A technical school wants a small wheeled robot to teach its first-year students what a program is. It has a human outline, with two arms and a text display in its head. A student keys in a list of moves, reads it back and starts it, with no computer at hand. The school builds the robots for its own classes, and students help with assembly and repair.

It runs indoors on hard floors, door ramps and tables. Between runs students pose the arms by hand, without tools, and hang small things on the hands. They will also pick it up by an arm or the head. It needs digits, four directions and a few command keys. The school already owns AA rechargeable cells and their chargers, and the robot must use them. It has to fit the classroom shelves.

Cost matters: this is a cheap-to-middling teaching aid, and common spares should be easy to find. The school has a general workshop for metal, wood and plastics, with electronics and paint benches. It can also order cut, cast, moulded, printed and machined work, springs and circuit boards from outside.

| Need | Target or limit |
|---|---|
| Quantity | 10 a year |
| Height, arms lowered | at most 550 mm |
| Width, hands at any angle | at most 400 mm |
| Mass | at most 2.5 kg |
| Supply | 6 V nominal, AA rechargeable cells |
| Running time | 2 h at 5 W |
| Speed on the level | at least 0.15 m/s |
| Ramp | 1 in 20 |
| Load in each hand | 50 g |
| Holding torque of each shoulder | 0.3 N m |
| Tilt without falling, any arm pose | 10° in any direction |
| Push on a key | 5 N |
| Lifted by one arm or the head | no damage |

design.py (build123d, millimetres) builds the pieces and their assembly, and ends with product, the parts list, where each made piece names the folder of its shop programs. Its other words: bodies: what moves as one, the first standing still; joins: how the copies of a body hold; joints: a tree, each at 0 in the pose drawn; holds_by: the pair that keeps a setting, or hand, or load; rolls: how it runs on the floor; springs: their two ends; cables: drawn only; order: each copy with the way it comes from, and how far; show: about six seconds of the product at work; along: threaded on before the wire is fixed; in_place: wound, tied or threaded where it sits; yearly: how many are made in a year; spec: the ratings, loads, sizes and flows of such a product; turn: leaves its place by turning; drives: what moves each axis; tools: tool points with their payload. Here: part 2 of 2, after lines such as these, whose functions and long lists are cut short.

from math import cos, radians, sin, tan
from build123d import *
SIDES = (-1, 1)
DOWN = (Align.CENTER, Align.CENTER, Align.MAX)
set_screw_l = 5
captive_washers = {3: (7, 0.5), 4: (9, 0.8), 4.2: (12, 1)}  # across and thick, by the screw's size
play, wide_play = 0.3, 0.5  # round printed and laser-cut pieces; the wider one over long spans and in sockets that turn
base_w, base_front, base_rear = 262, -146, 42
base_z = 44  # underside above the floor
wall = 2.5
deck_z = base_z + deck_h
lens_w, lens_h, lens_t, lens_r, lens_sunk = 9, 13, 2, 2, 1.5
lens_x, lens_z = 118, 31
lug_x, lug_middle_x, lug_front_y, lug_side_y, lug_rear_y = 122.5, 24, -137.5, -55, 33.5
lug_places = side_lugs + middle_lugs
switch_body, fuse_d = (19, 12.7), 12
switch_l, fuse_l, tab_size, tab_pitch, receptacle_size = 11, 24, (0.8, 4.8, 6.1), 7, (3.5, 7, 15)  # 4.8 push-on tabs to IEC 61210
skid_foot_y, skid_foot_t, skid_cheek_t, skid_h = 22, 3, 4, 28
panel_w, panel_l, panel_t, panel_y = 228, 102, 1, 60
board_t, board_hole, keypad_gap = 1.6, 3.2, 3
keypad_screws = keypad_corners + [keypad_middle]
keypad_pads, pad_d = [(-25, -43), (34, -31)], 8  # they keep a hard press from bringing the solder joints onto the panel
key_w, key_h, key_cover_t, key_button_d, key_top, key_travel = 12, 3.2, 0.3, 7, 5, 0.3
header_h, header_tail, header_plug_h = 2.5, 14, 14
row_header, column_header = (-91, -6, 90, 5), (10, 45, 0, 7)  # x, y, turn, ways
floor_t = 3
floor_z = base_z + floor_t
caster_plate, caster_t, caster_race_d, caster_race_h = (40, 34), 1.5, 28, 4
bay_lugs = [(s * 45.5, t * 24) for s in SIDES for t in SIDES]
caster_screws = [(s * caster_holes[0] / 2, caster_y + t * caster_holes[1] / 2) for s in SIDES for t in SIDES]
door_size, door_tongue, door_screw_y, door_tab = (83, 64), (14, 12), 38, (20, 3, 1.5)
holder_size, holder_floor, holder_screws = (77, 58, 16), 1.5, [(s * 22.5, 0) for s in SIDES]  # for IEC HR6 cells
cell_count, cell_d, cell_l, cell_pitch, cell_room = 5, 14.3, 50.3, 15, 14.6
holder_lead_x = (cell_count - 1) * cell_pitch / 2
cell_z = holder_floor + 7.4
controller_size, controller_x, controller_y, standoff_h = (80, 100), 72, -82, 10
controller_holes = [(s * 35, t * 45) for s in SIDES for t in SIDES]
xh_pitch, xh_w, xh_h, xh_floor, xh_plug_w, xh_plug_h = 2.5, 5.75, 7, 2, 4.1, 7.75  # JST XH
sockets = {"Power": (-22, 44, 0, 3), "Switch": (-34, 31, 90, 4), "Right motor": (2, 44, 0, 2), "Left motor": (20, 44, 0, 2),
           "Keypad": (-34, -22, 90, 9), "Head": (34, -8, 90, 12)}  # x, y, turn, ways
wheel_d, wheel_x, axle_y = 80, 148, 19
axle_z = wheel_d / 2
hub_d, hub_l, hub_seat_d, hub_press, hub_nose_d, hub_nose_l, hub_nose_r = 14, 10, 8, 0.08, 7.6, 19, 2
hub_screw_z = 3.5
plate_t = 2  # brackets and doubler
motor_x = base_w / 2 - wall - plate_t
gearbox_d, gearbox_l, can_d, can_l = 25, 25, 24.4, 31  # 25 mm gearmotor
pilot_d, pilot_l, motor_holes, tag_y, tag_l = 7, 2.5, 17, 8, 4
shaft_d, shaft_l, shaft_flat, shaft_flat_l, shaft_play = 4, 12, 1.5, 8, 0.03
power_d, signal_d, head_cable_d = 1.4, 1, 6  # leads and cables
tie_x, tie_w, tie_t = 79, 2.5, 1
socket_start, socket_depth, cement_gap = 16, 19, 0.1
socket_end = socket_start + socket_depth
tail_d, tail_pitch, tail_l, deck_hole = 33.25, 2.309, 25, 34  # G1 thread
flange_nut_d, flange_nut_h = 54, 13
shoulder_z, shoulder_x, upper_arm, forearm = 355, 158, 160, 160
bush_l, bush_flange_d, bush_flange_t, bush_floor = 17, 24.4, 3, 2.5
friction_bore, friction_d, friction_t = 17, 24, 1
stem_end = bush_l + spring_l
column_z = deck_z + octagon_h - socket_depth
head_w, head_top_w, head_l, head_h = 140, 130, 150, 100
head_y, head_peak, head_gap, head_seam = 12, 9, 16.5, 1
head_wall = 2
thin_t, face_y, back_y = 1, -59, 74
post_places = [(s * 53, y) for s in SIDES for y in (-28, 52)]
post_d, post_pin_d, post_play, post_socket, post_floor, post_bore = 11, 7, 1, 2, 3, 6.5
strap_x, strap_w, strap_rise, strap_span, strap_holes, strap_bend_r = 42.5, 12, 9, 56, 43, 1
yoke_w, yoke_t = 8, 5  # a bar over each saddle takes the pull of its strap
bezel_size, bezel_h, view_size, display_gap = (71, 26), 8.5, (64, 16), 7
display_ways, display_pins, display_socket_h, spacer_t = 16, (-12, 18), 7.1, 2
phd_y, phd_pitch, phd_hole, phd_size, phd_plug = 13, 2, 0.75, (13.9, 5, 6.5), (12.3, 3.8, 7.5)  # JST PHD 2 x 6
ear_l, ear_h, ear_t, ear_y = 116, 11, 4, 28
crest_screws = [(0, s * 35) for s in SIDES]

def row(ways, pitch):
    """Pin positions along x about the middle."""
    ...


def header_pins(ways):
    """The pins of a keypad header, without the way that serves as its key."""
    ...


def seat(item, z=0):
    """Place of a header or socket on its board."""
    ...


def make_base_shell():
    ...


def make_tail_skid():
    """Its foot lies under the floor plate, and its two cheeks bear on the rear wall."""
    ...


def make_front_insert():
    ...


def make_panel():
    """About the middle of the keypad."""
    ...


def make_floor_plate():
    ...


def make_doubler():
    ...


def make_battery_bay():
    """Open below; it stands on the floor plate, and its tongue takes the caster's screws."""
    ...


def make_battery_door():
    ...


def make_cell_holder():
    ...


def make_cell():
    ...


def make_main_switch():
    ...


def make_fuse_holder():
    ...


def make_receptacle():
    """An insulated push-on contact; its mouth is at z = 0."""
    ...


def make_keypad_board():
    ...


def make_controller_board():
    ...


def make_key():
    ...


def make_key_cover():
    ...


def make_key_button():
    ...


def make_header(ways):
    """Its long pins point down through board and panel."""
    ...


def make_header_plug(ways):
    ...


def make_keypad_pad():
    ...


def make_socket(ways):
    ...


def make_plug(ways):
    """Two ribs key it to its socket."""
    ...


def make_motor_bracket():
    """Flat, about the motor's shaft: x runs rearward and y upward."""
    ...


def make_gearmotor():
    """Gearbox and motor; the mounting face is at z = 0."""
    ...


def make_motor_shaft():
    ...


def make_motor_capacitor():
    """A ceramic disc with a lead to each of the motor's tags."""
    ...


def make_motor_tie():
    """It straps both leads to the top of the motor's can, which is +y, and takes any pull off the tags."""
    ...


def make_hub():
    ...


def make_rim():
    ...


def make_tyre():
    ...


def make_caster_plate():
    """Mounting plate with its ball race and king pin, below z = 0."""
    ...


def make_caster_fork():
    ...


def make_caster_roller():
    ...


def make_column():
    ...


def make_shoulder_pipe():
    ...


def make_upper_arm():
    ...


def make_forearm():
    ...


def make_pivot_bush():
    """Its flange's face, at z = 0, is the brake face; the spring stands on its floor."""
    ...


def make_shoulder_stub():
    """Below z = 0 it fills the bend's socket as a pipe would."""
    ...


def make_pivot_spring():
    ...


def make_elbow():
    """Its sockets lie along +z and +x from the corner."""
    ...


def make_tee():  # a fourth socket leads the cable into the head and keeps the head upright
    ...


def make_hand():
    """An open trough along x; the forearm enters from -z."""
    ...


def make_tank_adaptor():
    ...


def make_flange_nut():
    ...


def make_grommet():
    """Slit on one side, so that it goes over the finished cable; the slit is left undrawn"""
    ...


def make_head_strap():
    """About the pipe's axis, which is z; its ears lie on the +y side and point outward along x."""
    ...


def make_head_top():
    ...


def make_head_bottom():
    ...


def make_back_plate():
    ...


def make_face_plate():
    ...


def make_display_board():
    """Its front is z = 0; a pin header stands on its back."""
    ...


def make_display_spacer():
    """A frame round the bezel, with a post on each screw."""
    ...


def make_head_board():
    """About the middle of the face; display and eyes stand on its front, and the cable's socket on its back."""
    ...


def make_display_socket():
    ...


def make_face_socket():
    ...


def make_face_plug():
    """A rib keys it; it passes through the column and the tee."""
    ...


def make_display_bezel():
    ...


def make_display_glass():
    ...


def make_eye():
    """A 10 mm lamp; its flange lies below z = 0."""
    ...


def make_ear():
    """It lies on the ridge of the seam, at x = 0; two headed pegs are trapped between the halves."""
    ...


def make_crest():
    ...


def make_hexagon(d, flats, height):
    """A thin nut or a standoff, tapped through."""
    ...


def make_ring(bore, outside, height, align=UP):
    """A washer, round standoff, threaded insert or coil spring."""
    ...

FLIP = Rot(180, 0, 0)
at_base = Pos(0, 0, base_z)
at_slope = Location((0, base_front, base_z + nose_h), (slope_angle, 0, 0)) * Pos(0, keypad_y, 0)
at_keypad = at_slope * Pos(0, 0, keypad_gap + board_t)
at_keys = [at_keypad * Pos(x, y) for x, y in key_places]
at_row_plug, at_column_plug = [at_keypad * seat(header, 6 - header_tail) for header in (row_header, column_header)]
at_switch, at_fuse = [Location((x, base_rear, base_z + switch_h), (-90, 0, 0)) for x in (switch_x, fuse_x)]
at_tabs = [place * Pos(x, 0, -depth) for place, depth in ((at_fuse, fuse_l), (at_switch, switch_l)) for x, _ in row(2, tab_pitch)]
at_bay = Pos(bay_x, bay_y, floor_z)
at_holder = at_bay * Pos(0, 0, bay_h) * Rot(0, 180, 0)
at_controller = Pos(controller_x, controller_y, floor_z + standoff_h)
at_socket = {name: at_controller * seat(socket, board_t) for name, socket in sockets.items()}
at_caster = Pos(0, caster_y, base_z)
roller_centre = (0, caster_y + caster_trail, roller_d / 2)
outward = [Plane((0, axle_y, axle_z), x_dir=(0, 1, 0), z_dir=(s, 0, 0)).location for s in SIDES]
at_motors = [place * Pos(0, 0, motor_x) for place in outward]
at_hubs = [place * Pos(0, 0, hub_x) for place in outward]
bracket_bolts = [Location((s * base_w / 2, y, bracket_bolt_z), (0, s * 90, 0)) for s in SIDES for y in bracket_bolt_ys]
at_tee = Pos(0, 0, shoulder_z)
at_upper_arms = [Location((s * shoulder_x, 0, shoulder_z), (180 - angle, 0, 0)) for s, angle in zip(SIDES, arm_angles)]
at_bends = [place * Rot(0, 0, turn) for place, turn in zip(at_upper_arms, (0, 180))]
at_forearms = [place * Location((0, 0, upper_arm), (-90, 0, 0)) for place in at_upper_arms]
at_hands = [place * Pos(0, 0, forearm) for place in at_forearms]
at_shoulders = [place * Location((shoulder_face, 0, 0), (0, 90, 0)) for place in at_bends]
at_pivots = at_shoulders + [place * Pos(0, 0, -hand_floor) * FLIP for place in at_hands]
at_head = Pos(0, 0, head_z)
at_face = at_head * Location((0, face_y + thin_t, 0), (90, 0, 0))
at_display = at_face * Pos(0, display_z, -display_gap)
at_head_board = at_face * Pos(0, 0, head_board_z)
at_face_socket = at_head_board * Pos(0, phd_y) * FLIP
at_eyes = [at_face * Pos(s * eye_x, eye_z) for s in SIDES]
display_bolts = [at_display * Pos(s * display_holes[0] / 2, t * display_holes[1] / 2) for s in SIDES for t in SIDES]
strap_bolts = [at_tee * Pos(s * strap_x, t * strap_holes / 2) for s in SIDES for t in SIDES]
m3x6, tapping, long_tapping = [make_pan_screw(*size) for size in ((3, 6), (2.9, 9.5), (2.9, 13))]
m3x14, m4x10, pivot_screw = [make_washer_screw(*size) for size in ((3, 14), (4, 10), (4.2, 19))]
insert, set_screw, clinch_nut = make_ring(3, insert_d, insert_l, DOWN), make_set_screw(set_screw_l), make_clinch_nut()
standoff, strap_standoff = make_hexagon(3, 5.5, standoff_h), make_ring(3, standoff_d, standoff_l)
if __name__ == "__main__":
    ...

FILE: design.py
    lens, cell, key, key_cover, key_button = make_front_insert(), make_cell(), make_key(), make_key_cover(), make_key_button()
    bracket, gearmotor, shaft, capacitor = make_motor_bracket(), make_gearmotor(), make_motor_shaft(), make_motor_capacitor()
    hub, rim, tyre, motor_socket, motor_plug = make_hub(), make_rim(), make_tyre(), make_socket(2), make_plug(2)
    shoulder_pipe, upper, elbow, fore, hand = make_shoulder_pipe(), make_upper_arm(), make_elbow(), make_forearm(), make_hand()
    stub, bush, spring = make_shoulder_stub(), make_pivot_bush(), make_pivot_spring()
    friction_washer, receptacle = make_ring(friction_bore, friction_d, friction_t, DOWN), make_receptacle()
    strap, eye, ear, keypad_pad, tie = make_head_strap(), make_eye(), make_ear(), make_keypad_pad(), make_motor_tie()
    assembly = Compound(children=[
        at_base * make_base_shell(),  # Base shell-1
        *[Location((s * lens_x, base_front + lens_sunk, base_z + lens_z), (90, 0, 0)) * lens for s in SIDES],  # Front insert
        at_switch * make_main_switch(),  # Main switch-1
        at_fuse * make_fuse_holder(),  # Fuse holder-1
        at_fuse * Pos(0, 0, -wall) * FLIP * make_hexagon(fuse_d, 15, 3),  # Fuse nut-1
        *[place * receptacle for place in at_tabs],  # Receptacle
        at_slope * Pos(0, 0, -panel_t) * make_panel(),  # Panel-1
        at_slope * Pos(0, 0, keypad_gap) * make_keypad_board(),  # Keypad board-1
        *[place * key for place in at_keys],  # Key
        *[place * key_cover for place in at_keys],  # Key cover
        *[place * key_button for place in at_keys],  # Key button
        at_keypad * seat(row_header) * make_header(row_header[3]),  # Row header-1
        at_keypad * seat(column_header) * make_header(column_header[3]),  # Column header-1
        at_row_plug * make_header_plug(row_header[3]),  # Row plug-1
        at_column_plug * make_header_plug(column_header[3]),  # Column plug-1
        *[at_slope * Pos(x, y) * FLIP * keypad_pad for x, y in keypad_pads],  # Keypad pad
        *[at_keypad * Pos(x, y) * tapping for x, y in keypad_screws],  # Keypad screw
        at_base * make_floor_plate(),  # Floor plate-1
        *[at_base * Pos(x, y) * FLIP * tapping for x, y in lug_places if y != lug_rear_y],  # Floor screw
        at_base * make_tail_skid(),  # Tail skid-1
        *[at_base * Pos(s * lug_middle_x, lug_rear_y, -skid_foot_t) * FLIP * long_tapping for s in SIDES],  # Skid screw
        at_caster * make_caster_plate(),  # Caster plate-1
        at_caster * make_caster_fork(),  # Caster fork-1
        Location(roller_centre, (0, 90, 0)) * make_caster_roller(),  # Caster roller-1
        *[at_base * Pos(x, y, -caster_t) * FLIP * long_tapping for x, y in caster_screws],  # Caster screw
        at_bay * make_battery_bay(),  # Battery bay-1
        *[at_bay * Pos(x, y, -floor_t) * FLIP * tapping for x, y in bay_lugs],  # Bay screw
        at_holder * make_cell_holder(),  # Cell holder-1
        *[at_holder * Pos(x, y, holder_floor) * tapping for x, y in holder_screws],  # Holder screw
        *[at_holder * Location((x, 0, cell_z), (90 * (-1) ** k, 0, 0)) * Pos(0, 0, -cell_l / 2) * cell for k, (x, _) in enumerate(row(cell_count, cell_pitch))],  # Cell
        at_bay * Pos(0, 0, -floor_t) * make_battery_door(),  # Battery door-1
        at_bay * Pos(0, door_screw_y) * FLIP * insert,  # Door insert-1
        at_bay * Pos(0, door_screw_y, -floor_t) * FLIP * m3x6,  # Door screw-1
        at_controller * make_controller_board(),  # Controller board-1
        *[at_controller * Pos(x, y, -standoff_h) * standoff for x, y in controller_holes],  # Standoff
        *[at_controller * Pos(x, y, -standoff_h - floor_t) * FLIP * m3x6 for x, y in controller_holes],  # Standoff screw
        *[at_controller * Pos(x, y, board_t) * m3x6 for x, y in controller_holes],  # Controller screw
        at_socket["Power"] * make_socket(sockets["Power"][3]),  # Power socket-1
        at_socket["Power"] * make_plug(sockets["Power"][3]),  # Power plug-1
        at_socket["Switch"] * make_socket(sockets["Switch"][3]),  # Switch socket-1
        at_socket["Switch"] * make_plug(sockets["Switch"][3]),  # Switch plug-1
        *[at_socket[name] * motor_socket for name in ("Right motor", "Left motor")],  # Motor socket
        *[at_socket[name] * motor_plug for name in ("Right motor", "Left motor")],  # Motor plug
        at_socket["Keypad"] * make_socket(sockets["Keypad"][3]),  # Keypad socket-1
        at_socket["Keypad"] * make_plug(sockets["Keypad"][3]),  # Keypad plug-1
        at_socket["Head"] * make_socket(sockets["Head"][3]),  # Head socket-1
        at_socket["Head"] * make_plug(sockets["Head"][3]),  # Head plug-1
        *[Plane((x, axle_y, axle_z), x_dir=(0, 1, 0), z_dir=(1, 0, 0)).location * bracket for x in (-motor_x - plate_t, motor_x)],  # Motor bracket
        *[place * m4x10 for place in bracket_bolts],  # Bracket screw
        *[place * Pos(0, 0, -wall - plate_t) * FLIP * clinch_nut for place in bracket_bolts],  # Bracket nut
        *[place * gearmotor for place in at_motors],  # Gearmotor
        *[place * shaft for place in at_motors],  # Motor shaft
        *[place * Pos(0, 0, 1 - gearbox_l - can_l - tag_l) * capacitor for place in at_motors],  # Motor capacitor
        *[Plane((s * tie_x, axle_y, axle_z), x_dir=(0, 1, 0), z_dir=(1, 0, 0)).location * tie for s in SIDES],  # Motor tie
        *[place * Pos(x, 0, plate_t) * m3x6 for place in at_motors for x, _ in row(2, motor_holes)],  # Motor screw
        *[place * hub for place in at_hubs],  # Hub
        *[place * Location((shaft_flat + set_screw_l, 0, hub_screw_z), (0, 90, 0)) * set_screw for place in at_hubs],  # Hub screw
        *[place * Pos(0, 0, hub_l) * rim for place in at_hubs],  # Rim
        *[place * Pos(0, 0, wheel_x) * tyre for place in outward],  # Tyre
        Pos(0, 0, deck_z) * make_tank_adaptor(),  # Tank adaptor-1
        Pos(0, 0, deck_z - wall - plate_t) * make_doubler(),  # Doubler-1
        Pos(0, 0, deck_z - wall - plate_t) * make_flange_nut(),  # Flange nut-1
        Pos(0, 0, column_z) * make_column(),  # Column-1
        at_tee * make_tee(),  # Tee-1
        at_tee * Pos(0, 0, socket_end) * make_grommet(),  # Grommet-1
        *[at_tee * Rot(0, s * 90, 0) * Pos(0, 0, socket_start) * shoulder_pipe for s in SIDES],  # Shoulder pipe
        *[place * elbow for place in at_bends],  # Shoulder bend
        *[place * Pos(0, 0, socket_start) * upper for place in at_upper_arms],  # Upper arm
        *[place * Rot(0, 0, 90) * elbow for place in at_forearms],  # Elbow
        *[place * Pos(0, 0, socket_start) * fore for place in at_forearms],  # Forearm
        *[place * hand for place in at_hands],  # Hand
        *[place * Pos(0, 0, -friction_t) * stub for place in at_shoulders],  # Shoulder stub
        *[place * friction_washer for place in at_shoulders],  # Friction washer
        *[place * bush for place in at_pivots],  # Pivot bush
        *[place * Pos(0, 0, bush_l) * spring for place in at_pivots],  # Pivot spring
        *[place * Pos(0, 0, stem_end) * pivot_screw for place in at_pivots],  # Pivot screw
        *[Plane((s * strap_x, 0, shoulder_z), x_dir=(0, 1, 0), z_dir=(1, 0, 0)).location * strap for s in SIDES],  # Head strap
        # The standoffs end half a millimetre short of the head, so the screws bend the straps' ears, and draw them tight before they seat
        *[place * Pos(0, 0, strap_rise - thin_t) * strap_standoff for place in strap_bolts],  # Strap spacer
        *[place * Pos(0, 0, head_gap + yoke_t) * m3x14 for place in strap_bolts],  # Strap screw
        at_head * make_head_bottom(),  # Head bottom-1
        at_head * make_head_top(),  # Head top-1
        *[at_head * Pos(x, y, -post_socket - post_floor) * FLIP * tapping for x, y in post_places],  # Head screw
        at_face * make_face_plate(),  # Face plate-1
        at_head * Location((0, back_y + thin_t, 0), (90, 0, 0)) * make_back_plate(),  # Back plate-1
        at_display * make_display_board(),  # Display board-1
        at_display * make_display_bezel(),  # Display bezel-1
        at_display * make_display_glass(),  # Display glass-1
        at_display * make_display_spacer(),  # Display spacer-1
        *[place * Pos(0, 0, display_gap + thin_t) * m3x14 for place in display_bolts],  # Display screw
        *[place * Pos(0, 0, -board_t - standoff_h) * standoff for place in display_bolts],  # Display standoff
        at_head_board * make_head_board(),  # Head board-1
        *[place * Pos(0, 0, -2 * board_t - standoff_h) * FLIP * m3x6 for place in display_bolts],  # Head board screw
        at_display * Pos(*display_pins, -board_t - standoff_h) * make_display_socket(),  # Display socket-1
        at_face_socket * make_face_socket(),  # Face socket-1
        at_face_socket * make_face_plug(),  # Face plug-1
        *[place * eye for place in at_eyes],  # Eye
        *[at_head * Location((s * head_w / 2, ear_y, 0), (0, 90 - s * 90, 0)) * ear for s in SIDES],  # Ear
        at_head * Pos(0, 0, head_h / 2) * make_crest(),  # Crest-1
        *[at_head * Pos(x, y, head_h / 2 - head_wall) * FLIP * tapping for x, y in crest_screws],  # Crest screw
    ])


def copies(name, count):
    return [f"{name}-{k + 1}" for k in range(count)]


def point(place, x=0, y=0, z=0):
    return [round(v, 3) for v in (place * Pos(x, y, z)).position]


def direction(place, x=0, y=0, z=1):
    return [round(v, 6) for v in (place * Pos(x, y, z)).position - place.position]


def put(names, way=(0, 0, 1), travel=40):
    return {"put": [names] if isinstance(names, str) else names, "from": list(way), "travel": travel}


def made(folder, material, finish):
    return {"folder": folder, "material": material, "finish": finish}


def bought(name, material, finish, grams, **more):
    return {"bought": name, "material": material, "finish": finish, "grams": grams, **more}


def thread(male, d, pitch, start, end):
    return {"male": male, "d": d, "pitch": pitch, "from": list(start), "to": list(end)}


def washer_screw(standard, d, pitch, length, grams):
    """A negative pitch cuts its own thread."""
    size = f"M{d}" if pitch > 0 else f"ST{d}"
    return bought(f"pan head screw {size} x {length} with captive washer, {standard}", "steel", "zinc steel", grams,
                  threads=[thread(True, d, pitch, (0, 0, 0), (0, 0, captive_washers[d][1] - length))])


def wire(d, colour, *stations):
    """A cable in the frame through (point, direction) stations."""
    return {"d": d, "finish": f"{colour} plastic", "through": [["frame", list(at), list(way)] for at, way in stations]}


def into_plug(name, pin):
    """The end of a lead in one way of a plug on the controller."""
    return point(at_socket[name], row(sockets[name][3], xh_pitch)[pin][0], 0, xh_floor + xh_plug_h), (0, 0, -1)


X, Y, Z, NX, NY, NZ = (1, 0, 0), (0, 1, 0), (0, 0, 1), (-1, 0, 0), (0, -1, 0), (0, 0, -1)
OUT = (NX, X)
normal, under_slope = direction(at_slope), direction(at_slope, z=-1)
HANDS = ("right", "left")
CHROME, BLACK = "chrome paint", "black plastic"
GEARMOTOR = "brushed DC gear motor 25 mm, 6 V 2.5 W, 130:1, 46 rpm"
CASTER = "swivel caster 32 mm with ball race"
KEY = "tactile switch 12 x 12 x 5, 1.6 N"
DISPLAY = "LCD module 16 x 2, HD44780, 5 V, green backlight"
ADAPTOR = "PVC tank adaptor 25 mm x G1"
ELBOW = "PVC solvent-weld elbow 90 deg, 25 mm"

# Rails: 6 V, 1.2 A at most, from five nickel-metal hydride cells (15 Wh) to the power plug. From there it runs out of the switch plug,
# through the 2 A fuse and the main switch (which cuts the drives), and back before it feeds anything.
# 5 V, 0.1 A for processor, keypad, buzzer, display and eyes, from a low-dropout regulator: with both motors blocked and 1.1 V a cell it still gives 4.7 V.
# Each motor has a MOSFET bridge that brakes it, limits it to 0.5 A and reports a stall to the processor, and a pair of 0.35 mm2. No encoders.
# Keypad: four rows and five columns on two ribbons, drawn core by core; the processor's program is not part of this design.
# Display and eyes: one finished cable of 12 x 0.14 mm2, one core to a contact, fed up the column with its small plug first to the head board.
# The cells' leads stay with the floor; every lead between shell and floor has the slack to lower the floor by 80 and unplug it.
holder_leads = [point(at_holder, s * holder_lead_x, holder_size[1] / 2, 5) for s in (1, -1)]
fuse_in, fuse_out, switch_in, switch_out = [point(place, z=-receptacle_size[2]) for place in at_tabs]
cables = [
    wire(power_d, "red", (holder_leads[0], Y), ((-92, -42, 60), X), ((-25, -29, 62), X), ((20, -35, 70), (1, 0, 0.5)), ((40, -38, 82), X), into_plug("Power", 0)),
    wire(power_d, "black", (holder_leads[1], Y), ((-40, -50, 60), (0.3, 1, 0)), ((-22, -35, 62), X), ((20, -40, 70), (1, 0, 0.5)),
         ((42, -42, 86), X), into_plug("Power", 2)),
    wire(power_d, "red", (fuse_in, NY), ((-80, -18, 90), X), ((-42, -8, 86), (1, 0.8, 0)), ((-12, 20, 84), X), ((28, 20, 86), X),
         ((38, -18, 90), NY), into_plug("Switch", 3)),
    wire(power_d, "red", (fuse_out, NY), ((-73, -8, 96), X), (switch_in, Y)),
    wire(power_d, "red", (switch_out, NY), ((-40, 2, 93), X), ((-12, 23, 89), X), ((30, 23, 91), X), ((41, -22, 96), NY), into_plug("Switch", 0)),
]
tag_x, tie_z = motor_x - gearbox_l - can_l - tag_l, axle_z + (can_d + power_d) / 2
for t, (pin, colour) in zip(SIDES, enumerate(("red", "black"))):
    y = axle_y + t * power_d / 2
    right, left = [[((s * tag_x, axle_y + t * tag_y, axle_z), (-s, 0, 0)), ((s * (tag_x - 7), axle_y + t * tag_y / 2, floor_z), (0, -t, 2)),
                    ((s * (tag_x + 2), y, tie_z), (s, 0, 0)), ((s * (tie_x + 4), y, tie_z), (s, 0, 0)), ((s * (tie_x + 13), y, 62), Z)] for s in SIDES]
    cables += [
        wire(power_d, colour, *right, ((-tie_x, y, 72), X), ((0, y + 8, 60), X), ((45, y + 8, 62), X), ((72 + 2 * pin, -2, 64), (0.2, -1, 0.2)),
             ((73 + 2 * pin, -28, 80), NY), into_plug("Right motor", pin)),
        wire(power_d, colour, *left, ((104 + 2 * pin, 6, 88), (0.6, -1, 0.4)), ((96 + 2 * pin, -28, 86), (-0.6, -1, -0.4)), into_plug("Left motor", pin)),
    ]
for k, pin in enumerate(header_pins(row_header[3])):
    start, spread = point(at_row_plug, pin[0], 0, -header_plug_h), 1.2 * k
    cables.append(wire(signal_d, "grey", (start, under_slope), ((-76, -88 + spread, 80), (1, 0.4, 0)), ((-25, -48 + spread, 76), X),
                       ((-4 + spread, -85, 74), NY), ((22, -114 + spread, 79), X), into_plug("Keypad", k)))
for k, pin in enumerate(header_pins(column_header[3])[1:]):
    start, spread = point(at_column_plug, pin[0], 0, -header_plug_h), 1.2 * k
    cables.append(wire(signal_d, "grey", (start, under_slope), ((-6, -36 - spread, 86), NX), ((-48 + spread, -62, 88), NY),
                       ((-15, -96 + spread, 88), X), ((24, -102 + spread, 84), X), into_plug("Keypad", 4 + k)))
cables.append(wire(head_cable_d, "grey", (point(at_socket["Head"], z=xh_floor + xh_plug_h), Z), ((94, -66, 98), (-0.5, 1, 0)),
                   ((58, -6, 78), (-1, 0.8, -0.2)), ((26, 2, 72), NX), ((0, 0, deck_z - tail_l), Z), ((0, 0, shoulder_z + socket_end + 15), Z),
                   (point(at_face_socket, z=xh_floor + phd_plug[2]), NY)))

product = {
    "name": "Keypad-programmed wheeled hobby robot",
    "yearly": 10,
    "pieces": {
        "Base shell": made("base_shell", "PA12", "black paint"),
        "Tail skid": made("tail_skid", "PA12", BLACK),
        "Front insert": made("front_insert", "acrylic", "white plastic"),
        "Panel": made("panel", "aluminium 5052-H32", "aluminium"),
        "Keypad board": made("keypad_board", "FR4", "#b06f14 plastic"),
        "Floor plate": made("floor_plate", "ABS", BLACK),
        "Battery bay": made("battery_bay", "PA12", BLACK),
        "Battery door": made("battery_door", "PA12", BLACK),
        "Controller board": made("controller_board", "FR4", "green plastic"),
        "Motor bracket": made("motor_bracket", "aluminium 5052-H32", "black paint"),
        "Hub": {**made("hub", "brass C360", "nickel"), "threads": [thread(False, 3, 0.5, (hub_d / 2, 0, hub_screw_z), (shaft_d / 2, 0, hub_screw_z))]},
        "Rim": made("rim", "aluminium 6061-T6", "polished aluminium"),
        "Doubler": made("doubler", "aluminium 5052-H32", "aluminium"),
        "Column": made("column", "PVC", CHROME),
        "Shoulder pipe": made("shoulder_pipe", "PVC", CHROME),
        "Shoulder stub": made("shoulder_stub", "PVC", "grey plastic"),
        "Pivot bush": made("pivot_bush", "PVC", "grey plastic"),
        "Pivot spring": made("pivot_spring", "spring steel", "steel"),
        "Upper arm": made("upper_arm", "PVC", CHROME),
        "Forearm": made("forearm", "PVC", CHROME),
        "Hand": made("hand", "PA12", CHROME),
        "Head strap": made("head_strap", "steel DC01", "blackened steel"),
        "Head bottom": made("head_bottom", "PA12", "black paint"),
        "Head top": made("head_top", "PA12", "black paint"),
        "Face plate": made("face_plate", "aluminium 5052-H32", "#74736a anodised"),
        "Back plate": made("back_plate", "aluminium 5052-H32", "#74736a anodised"),
        "Display spacer": made("display_spacer", "PA12", BLACK),
        "Head board": made("head_board", "FR4", "green plastic"),
        "Ear": made("ear", "PA12", "#e4e2d6 plastic"),
        "Crest": made("crest", "PA12", "#2e2c24 paint"),
        "Gearmotor": bought(GEARMOTOR, "steel", "zinc steel", 90, threads=[thread(False, 3, 0.5, (x, 0, 0), (x, 0, -6)) for x, _ in row(2, motor_holes)]),
        "Motor shaft": bought(GEARMOTOR, "steel", "steel", 3),
        "Motor capacitor": bought("ceramic disc capacitor 100 nF 50 V", "ceramic", "#c9822b plastic", 0.2),
        "Motor tie": bought("cable tie 2.5 x 100", "PA6", BLACK, 0.3),
        "Tyre": bought("solid rubber tyre 80 x 15 for a 54 rim", "rubber", "black rubber", 34),
        "Caster plate": bought(CASTER, "steel", "zinc steel", 20),
        "Caster fork": bought(CASTER, "steel", "zinc steel", 16),
        "Caster roller": bought(CASTER, "PA6", BLACK, 10),
        "Cell holder": bought("battery holder for 5 AA cells in series, with spring contacts and leads", "PP", BLACK, 19),
        "Cell": bought("NiMH cell AA (IEC HR6), 1.2 V 2.5 Ah", "steel", BLACK, 30),
        "Main switch": {"bought": "SWITCH rocker"},
        "Fuse holder": bought("panel fuse holder with 2 A fuse 5 x 20", "bakelite", BLACK, 6, threads=[thread(True, fuse_d, 1, (0, 0, 0), (0, 0, -10))]),
        "Fuse nut": bought("panel nut M12 x 1", "PA6", BLACK, 0.4, threads=[thread(False, fuse_d, 1, (0, 0, 0), (0, 0, 3))]),
        "Receptacle": bought("insulated crimp terminal, push-on receptacle 4.8 x 0.8", "brass", "red plastic", 0.5),
        "Key": bought(KEY, "PA6", BLACK, 0.6),
        "Key cover": bought(KEY, "stainless steel", "stainless steel", 0.2),
        "Key button": bought(KEY, "PA6", BLACK, 0.1),
        "Row header": bought("pin header 1 x 5, 2.54 mm, long pins", "PBT", BLACK, 0.4),
        "Column header": bought("pin header 1 x 7, 2.54 mm, long pins", "PBT", BLACK, 0.6),
        "Row plug": bought("crimp plug 1 x 5, 2.54 mm, keyed", "PBT", BLACK, 0.5),
        "Column plug": bought("crimp plug 1 x 7, 2.54 mm, keyed", "PBT", BLACK, 0.7),
        "Display socket": bought("socket strip 1 x 16, 2.54 mm, 7.1 high", "PBT", BLACK, 1.3),
        **{f"Face {half}": bought(f"JST PHD {half} 2 x 6-way, 3 A", "PA6", "white plastic", 0.6) for half in ("socket", "plug")},
        **{f"{name} {half}": bought(f"JST XH {half} {ways}-way, 3 A", "PA6", "white plastic", 0.1 * ways)
           for name, ways in (("Power", 3), ("Switch", 4), ("Motor", 2), ("Keypad", 9), ("Head", 12)) for half in ("socket", "plug")},
        # Adaptor, tee and elbows are bought plain and sprayed with the pipes
        "Tank adaptor": bought(ADAPTOR, "PVC", CHROME, 62, threads=[thread(True, tail_d, tail_pitch, (0, 0, 0), (0, 0, -tail_l))]),
        "Flange nut": bought("PVC back nut G1", "PVC", "#6b4a2f plastic", 14, threads=[thread(False, tail_d, tail_pitch, (0, 0, 0), (0, 0, -flange_nut_h))]),
        "Tee": bought("PVC solvent-weld four-way tee, 25 mm", "PVC", CHROME, 36),
        "Shoulder bend": bought(ELBOW, "PVC", CHROME, 18),
        "Elbow": bought(ELBOW, "PVC", CHROME, 18),
        "Friction washer": bought("rubberised cork washer 17 x 24 x 1", "cork", "#6b4a2f plastic", 0.2),
        "Grommet": bought("slit rubber grommet for a 25 socket and a 6 cable", "rubber", "black rubber", 5),
        "Display board": bought(DISPLAY, "FR4", "green plastic", 13),
        "Display bezel": bought(DISPLAY, "steel", "black paint", 7),
        "Display glass": bought(DISPLAY, "glass", "#58c818 plastic", 16),
        "Eye": bought("red LED 10 mm, 2 V 10 mA", "epoxy", "#d01010 plastic", 1),
        "Keypad pad": {"bought": "FOOT 8x3"},
        "Strap spacer": {"bought": "STANDOFF M3x8"},
        **{name: bought("hexagon standoff M3 x 10, female", "brass", "brass", 1.6, threads=[thread(False, 3, 0.5, (0, 0, 0), (0, 0, standoff_h))])
           for name in ("Standoff", "Display standoff")},
        # Hub and motor screws go in with medium thread lock
        **{f"{name} screw": {"bought": size} for size, names in {
            "ISO7045 M3x6": ("Door", "Standoff", "Controller", "Motor", "Head board"), "ISO4026 M3x5": ("Hub",),
            "TAPPING 2.9x9.5": ("Keypad", "Floor", "Bay", "Holder", "Head", "Crest"), "TAPPING 2.9x13": ("Caster", "Skid")}.items() for name in names},
        **{f"{name} screw": washer_screw("ISO 10644", 3, 0.5, 14, 1.2) for name in ("Strap", "Display")},
        "Bracket screw": washer_screw("ISO 10644", 4, 0.7, 10, 2.2),
        "Pivot screw": washer_screw("ISO 10510", 4.2, -1.4, 19, 3),
        "Bracket nut": {"bought": "CLINCH M4"},
        "Door insert": {"bought": "INSERT M3x4"},
    },
    "bodies": {
        "frame": ["Base shell-1"],
        **{f"{side} wheel": [f"{name}-{k}" for name in ("Motor shaft", "Hub", "Hub screw", "Rim", "Tyre")] for k, side in enumerate(HANDS, 1)},
        "caster fork": ["Caster fork-1"],
        "caster roller": ["Caster roller-1"],
        **{f"{side} arm": [f"Pivot bush-{k + 2}", *[f"{name}-{k}" for name in (
            "Shoulder bend", "Shoulder stub", "Friction washer", "Pivot spring", "Pivot screw", "Upper arm", "Elbow", "Forearm")]] for k, side in enumerate(HANDS, 1)},
        **{f"{side} hand": [f"Hand-{k}", f"Pivot spring-{k + 2}", f"Pivot screw-{k + 2}"] for k, side in enumerate(HANDS, 1)},
        **{f"key {k}": [f"Key button-{k}"] for k in range(1, len(at_keys) + 1)},
    },
    "joins": [
        *[[name, "Base shell-1", "glue"] for name in copies("Front insert", 2)],
        ["Panel-1", "Base shell-1", "glue"],  # elastic polyurethane, on the ledge
        *[[name, "Panel-1", "glue"] for name in copies("Keypad pad", 2)],
        ["Main switch-1", "Base shell-1", "snap"],  # its moulded catches are left undrawn
        *[[name, "Keypad board-1", "solder"] for name in copies("Key", len(at_keys)) + ["Row header-1", "Column header-1"]],
        ["Row plug-1", "Row header-1", "press"], ["Column plug-1", "Column header-1", "press"],
        ["Display socket-1", "Display board-1", "press"], ["Face plug-1", "Face socket-1", "press"],
        *[[name, part, "press"] for name, part in zip(copies("Receptacle", 4), 2 * ["Fuse holder-1"] + 2 * ["Main switch-1"])],
        *[[name, "Head board-1", "solder"] for name in ("Display socket-1", "Face socket-1", *copies("Eye", 2))],
        *[join for name, k in (("Power", 1), ("Switch", 1), ("Motor", 1), ("Motor", 2), ("Keypad", 1), ("Head", 1))
          for join in ([f"{name} socket-{k}", "Controller board-1", "solder"], [f"{name} plug-{k}", f"{name} socket-{k}", "press"])],
        *[[name, "Cell holder-1", "snap"] for name in copies("Cell", cell_count)], ["Grommet-1", "Tee-1", "press"],
        # The knurled insert is melted in with an iron, not pressed cold
        ["Door insert-1", "Battery bay-1", "press"],
        *[[f"{one}-{k}", f"{other}-{(k + 1) // 2}", "press"] for k in (1, 2, 3, 4) for one, other in (("Bracket nut", "Motor bracket"), ("Strap spacer", "Head strap"))],
        # The adaptor's flange is bedded in epoxy on the bare deck, so that the body can't turn on the base
        ["Tank adaptor-1", "Base shell-1", "glue"],
        # Solvent cement; for a bush it goes into the pipe only, away from the brake face
        ["Column-1", "Tank adaptor-1", "glue"], ["Tee-1", "Column-1", "glue"],
        *[[f"{one}-{k}", f"{other}-{k}", "glue"] for k in (1, 2) for one, other in (
            ("Pivot bush", "Shoulder pipe"), ("Shoulder stub", "Shoulder bend"), ("Upper arm", "Shoulder bend"), ("Elbow", "Upper arm"), ("Forearm", "Elbow"))],
        *[join for k in (1, 2) for join in ([f"Shoulder pipe-{k}", "Tee-1", "glue"], [f"Pivot bush-{k + 2}", f"Forearm-{k}", "glue"])],
        *[join for k in (1, 2) for join in ([f"Motor capacitor-{k}", f"Gearmotor-{k}", "solder"], [f"Rim-{k}", f"Hub-{k}", "press"])],
        *[[f"Motor tie-{k}", f"Gearmotor-{k}", "tie"] for k in (1, 2)],
        *[[f"Tyre-{k}", f"Rim-{k}", "press"] for k in (1, 2)],  # stretched over the flange into the groove
    ],
    "joints": [
        *[{"name": f"{side} wheel", "type": "hinge", "on": "frame", "moves": f"{side} wheel", "at": [s * wheel_x, axle_y, axle_z], "axis": X} for s, side in zip(SIDES, HANDS)],
        {"name": "caster swivel", "type": "hinge", "on": "frame", "moves": "caster fork", "at": point(at_caster), "axis": Z},
        {"name": "caster roller", "type": "hinge", "on": "caster fork", "moves": "caster roller", "at": roller_centre, "axis": X},
        *[{"name": f"{side} shoulder", "type": "hinge", "on": "frame", "moves": f"{side} arm", "at": point(place), "axis": NX,
           "holds_by": [f"Friction washer-{k}", f"Pivot bush-{k}"]} for k, (side, place) in enumerate(zip(HANDS, at_upper_arms), 1)],
        *[{"name": f"{side} wrist", "type": "hinge", "on": f"{side} arm", "moves": f"{side} hand", "at": point(place), "axis": direction(place),
           "holds_by": [f"Hand-{k}", f"Pivot bush-{k + 2}"]} for k, (side, place) in enumerate(zip(HANDS, at_hands), 1)],
        # Each key is sprung back and stopped inside its switch
        *[{"name": f"key {k}", "type": "slide", "on": "frame", "moves": f"key {k}", "at": point(place, z=key_top), "axis": under_slope,
           "range": [0, key_travel], "holds_by": [f"Key button-{k}", f"Key-{k}"]} for k, place in enumerate(at_keys, 1)],
    ],
    "springs": [{"copy": f"Pivot spring-{k}", "from": [fixed, point(place, z=bush_l)], "to": [turning, point(place, z=stem_end)]}
                for k, (place, (fixed, turning)) in enumerate(zip(at_pivots, [("frame", f"{side} arm") for side in HANDS]
                                                                  + [(f"{side} arm", f"{side} hand") for side in HANDS]), 1)],
    # The peak is what a motor of 0.45 N m at 0.9 A gives at its bridge's limit
    "drives": [{"joint": f"{side} wheel", "by": [f"Gearmotor-{k}", f"Motor shaft-{k}"], "rated": 0.13, "peak": 0.24, "speed": 276} for k, side in enumerate(HANDS, 1)],
    "tools": [{"on": f"Hand-{k}", "at": point(place), "payload_kg": 0.05} for k, place in enumerate(at_hands, 1)],
    "rolls": {"along": NY, "wheels": [["right wheel", "Tyre-1"], ["left wheel", "Tyre-2"], ["caster roller", "Caster roller-1"]]},
    "cables": cables,
    "order": [
        {"put": ["Base shell-1"]},
        put("Tank adaptor-1"), put("Doubler-1", NZ, 90), put("Flange nut-1", NZ, 90),
        put("Column-1"), put("Tee-1"), *[put(f"Shoulder pipe-{k}", out) for k, out in enumerate(OUT, 1)],
        put(copies("Front insert", 2), NY), put(["Main switch-1", "Fuse holder-1"], Y), put("Fuse nut-1", NY), put(copies("Receptacle", 4), NY, 10),
        {"group": "keypad", "steps": [
            {"put": ["Keypad board-1"]},
            *[put([f"Key-{k}", f"Key cover-{k}", f"Key button-{k}"], normal, 15) for k in range(1, len(at_keys) + 1)],
            put(["Row header-1", "Column header-1"], normal, 20)]},
        put("Panel-1", normal), put(copies("Keypad pad", 2), normal), put("@keypad", normal), put(copies("Keypad screw", 5), normal),
        put(["Row plug-1", "Column plug-1"], under_slope, 20),
        *[step for k, out in enumerate(OUT, 1) for step in (
            {"group": f"bracket {k}", "steps": [{"put": [f"Motor bracket-{k}"]}, put([f"Bracket nut-{2 * k - 1}", f"Bracket nut-{2 * k}"], OUT[-k], 10)]},
            {"group": f"drive {k}", "steps": [
                {"put": [f"Gearmotor-{k}", f"Motor shaft-{k}"]}, put(f"Motor capacitor-{k}", OUT[-k], 15), {"put": [f"Motor tie-{k}"], "in_place": "tied"},
                put(f"@bracket {k}", out, 25), put([f"Motor screw-{2 * k - 1}", f"Motor screw-{2 * k}"], out, 25)]},
            put(f"@drive {k}", NZ), put([f"Bracket screw-{2 * k - 1}", f"Bracket screw-{2 * k}"], out))],
        {"group": "controller", "steps": [
            {"put": ["Controller board-1"]}, put(["Power socket-1", "Switch socket-1", *copies("Motor socket", 2), "Keypad socket-1", "Head socket-1"], Z, 15)]},
        {"group": "bay", "steps": [
            {"put": ["Battery bay-1"]}, put("Door insert-1", NZ, 15), put("Cell holder-1", NZ), put(copies("Holder screw", 2), NZ)]},
        {"group": "floor", "steps": [
            {"put": ["Floor plate-1"]}, put("@bay"), put(copies("Bay screw", 4), NZ),
            put(["Caster plate-1", "Caster fork-1", "Caster roller-1"], NZ), put(copies("Caster screw", 4), NZ),
            put(copies("Standoff", 4)), put(copies("Standoff screw", 4), NZ), put("@controller"), put(copies("Controller screw", 4)),
            put(["Power plug-1", "Switch plug-1", *copies("Motor plug", 2), "Keypad plug-1", "Head plug-1"], Z, 15)]},
        put("@floor", NZ, 60), put(copies("Floor screw", len(lug_places) - 2), NZ), put("Tail skid-1", NZ), put(copies("Skid screw", 2), NZ),
        *[step for k, out in enumerate(OUT, 1) for step in (
            {"group": f"wheel {k}", "steps": [{"put": [f"Hub-{k}"]}, put(f"Rim-{k}", out, 25), put(f"Tyre-{k}", out, 25)]},
            put(f"@wheel {k}", out, 25), put(f"Hub screw-{k}", Y))],
        *[{"group": f"strap {k}", "steps": [{"put": [f"Head strap-{k}"]}, put([f"Strap spacer-{2 * k - 1}", f"Strap spacer-{2 * k}"], NZ, 15)]} for k in (1, 2)],

        put("Head bottom-1"), put("@strap 1", NZ), put("@strap 2", NZ), put(copies("Strap screw", 4), Z, 60), put("Grommet-1", Z, 15),
        {"group": "face", "steps": [
            {"put": ["Head board-1"]}, put(["Display socket-1", *copies("Eye", 2)], NY, 15), put("Face socket-1", Y, 15),
            put(copies("Display standoff", 4), NY, 15), put(copies("Head board screw", 4), Y, 15),
            put(["Display board-1", "Display bezel-1", "Display glass-1"], NY), put("Display spacer-1", NY), put("Face plate-1", NY),
            put(copies("Display screw", 4), NY)]},
        put("@face", Z, 60), put("Face plug-1", Y, 8), put("Back plate-1", Z, 60), put(copies("Ear", 2)),
        {"group": "crown", "steps": [{"put": ["Head top-1"]}, put("Crest-1"), put(copies("Crest screw", 2), NZ, 60)]},
        put("@crown", Z, 60), {"put": copies("Head screw", 4), "path": [[0, 0, -110], [0, 150, 0]]},
        *[step for k, out in enumerate(OUT, 1) for step in (
            {"group": f"hand {k}", "steps": [
                {"put": [f"Hand-{k}"]}, *[put(f"Pivot {name}-{k + 2}", direction(at_pivots[k + 1])) for name in ("bush", "spring", "screw")]]},
            {"group": f"arm {k}", "steps": [
                {"put": [f"Shoulder bend-{k}"]},
                *[put(f"{name}-{k}", OUT[-k]) for name in ("Shoulder stub", "Friction washer", "Pivot bush", "Pivot spring", "Pivot screw")],
                put(f"Upper arm-{k}", direction(at_upper_arms[k - 1])), put(f"Elbow-{k}", direction(at_upper_arms[k - 1])),
                put(f"Forearm-{k}", direction(at_hands[k - 1])), put(f"@hand {k}", direction(at_hands[k - 1]))]},
            put(f"@arm {k}", out))],
        put(copies("Cell", cell_count), NZ, 25),
        {"put": ["Battery door-1"], "turn": {"at": point(at_bay, y=-door_size[1] / 2 - play, z=-floor_t), "axis": NX, "angle": 30},
         "from": [0, cos(radians(30)), -sin(radians(30))], "travel": 12},
        put("Door screw-1", NZ, 15),
    ],
    "show": [
        {"move": {"key 8": key_travel}, "seconds": 0.2}, {"move": {"key 8": 0}, "seconds": 0.2},
        {"move": {"key 5": key_travel}, "seconds": 0.2}, {"move": {"key 5": 0}, "seconds": 0.2}, {"light": True, "seconds": 0.2},
        {"move": {"roll": 300}, "seconds": 1.6, "steady": True},
        {"move": {"right shoulder": 60, "left shoulder": -30, "right wrist": 90, "left wrist": -90}, "seconds": 1},
        {"move": {"roll": 250, "caster swivel": 180}, "seconds": 0.4, "steady": True},
        {"move": {"roll": 0}, "seconds": 1.4, "steady": True},
        {"move": {"right shoulder": 0, "left shoulder": 0, "right wrist": 0, "left wrist": 0}, "seconds": 1},
    ],
    "spec": {"size": [None, None, 490], "grams": 1800, "volts": 6, "watts": 5, "run_hours": 2,  # the mass is an estimate
             "loads": [{"on": "Key button-17", "newtons": 5, "way": under_slope},
                       *[{"joint": f"{side} shoulder", "newton_metres": 0.3} for side in HANDS]]},
}
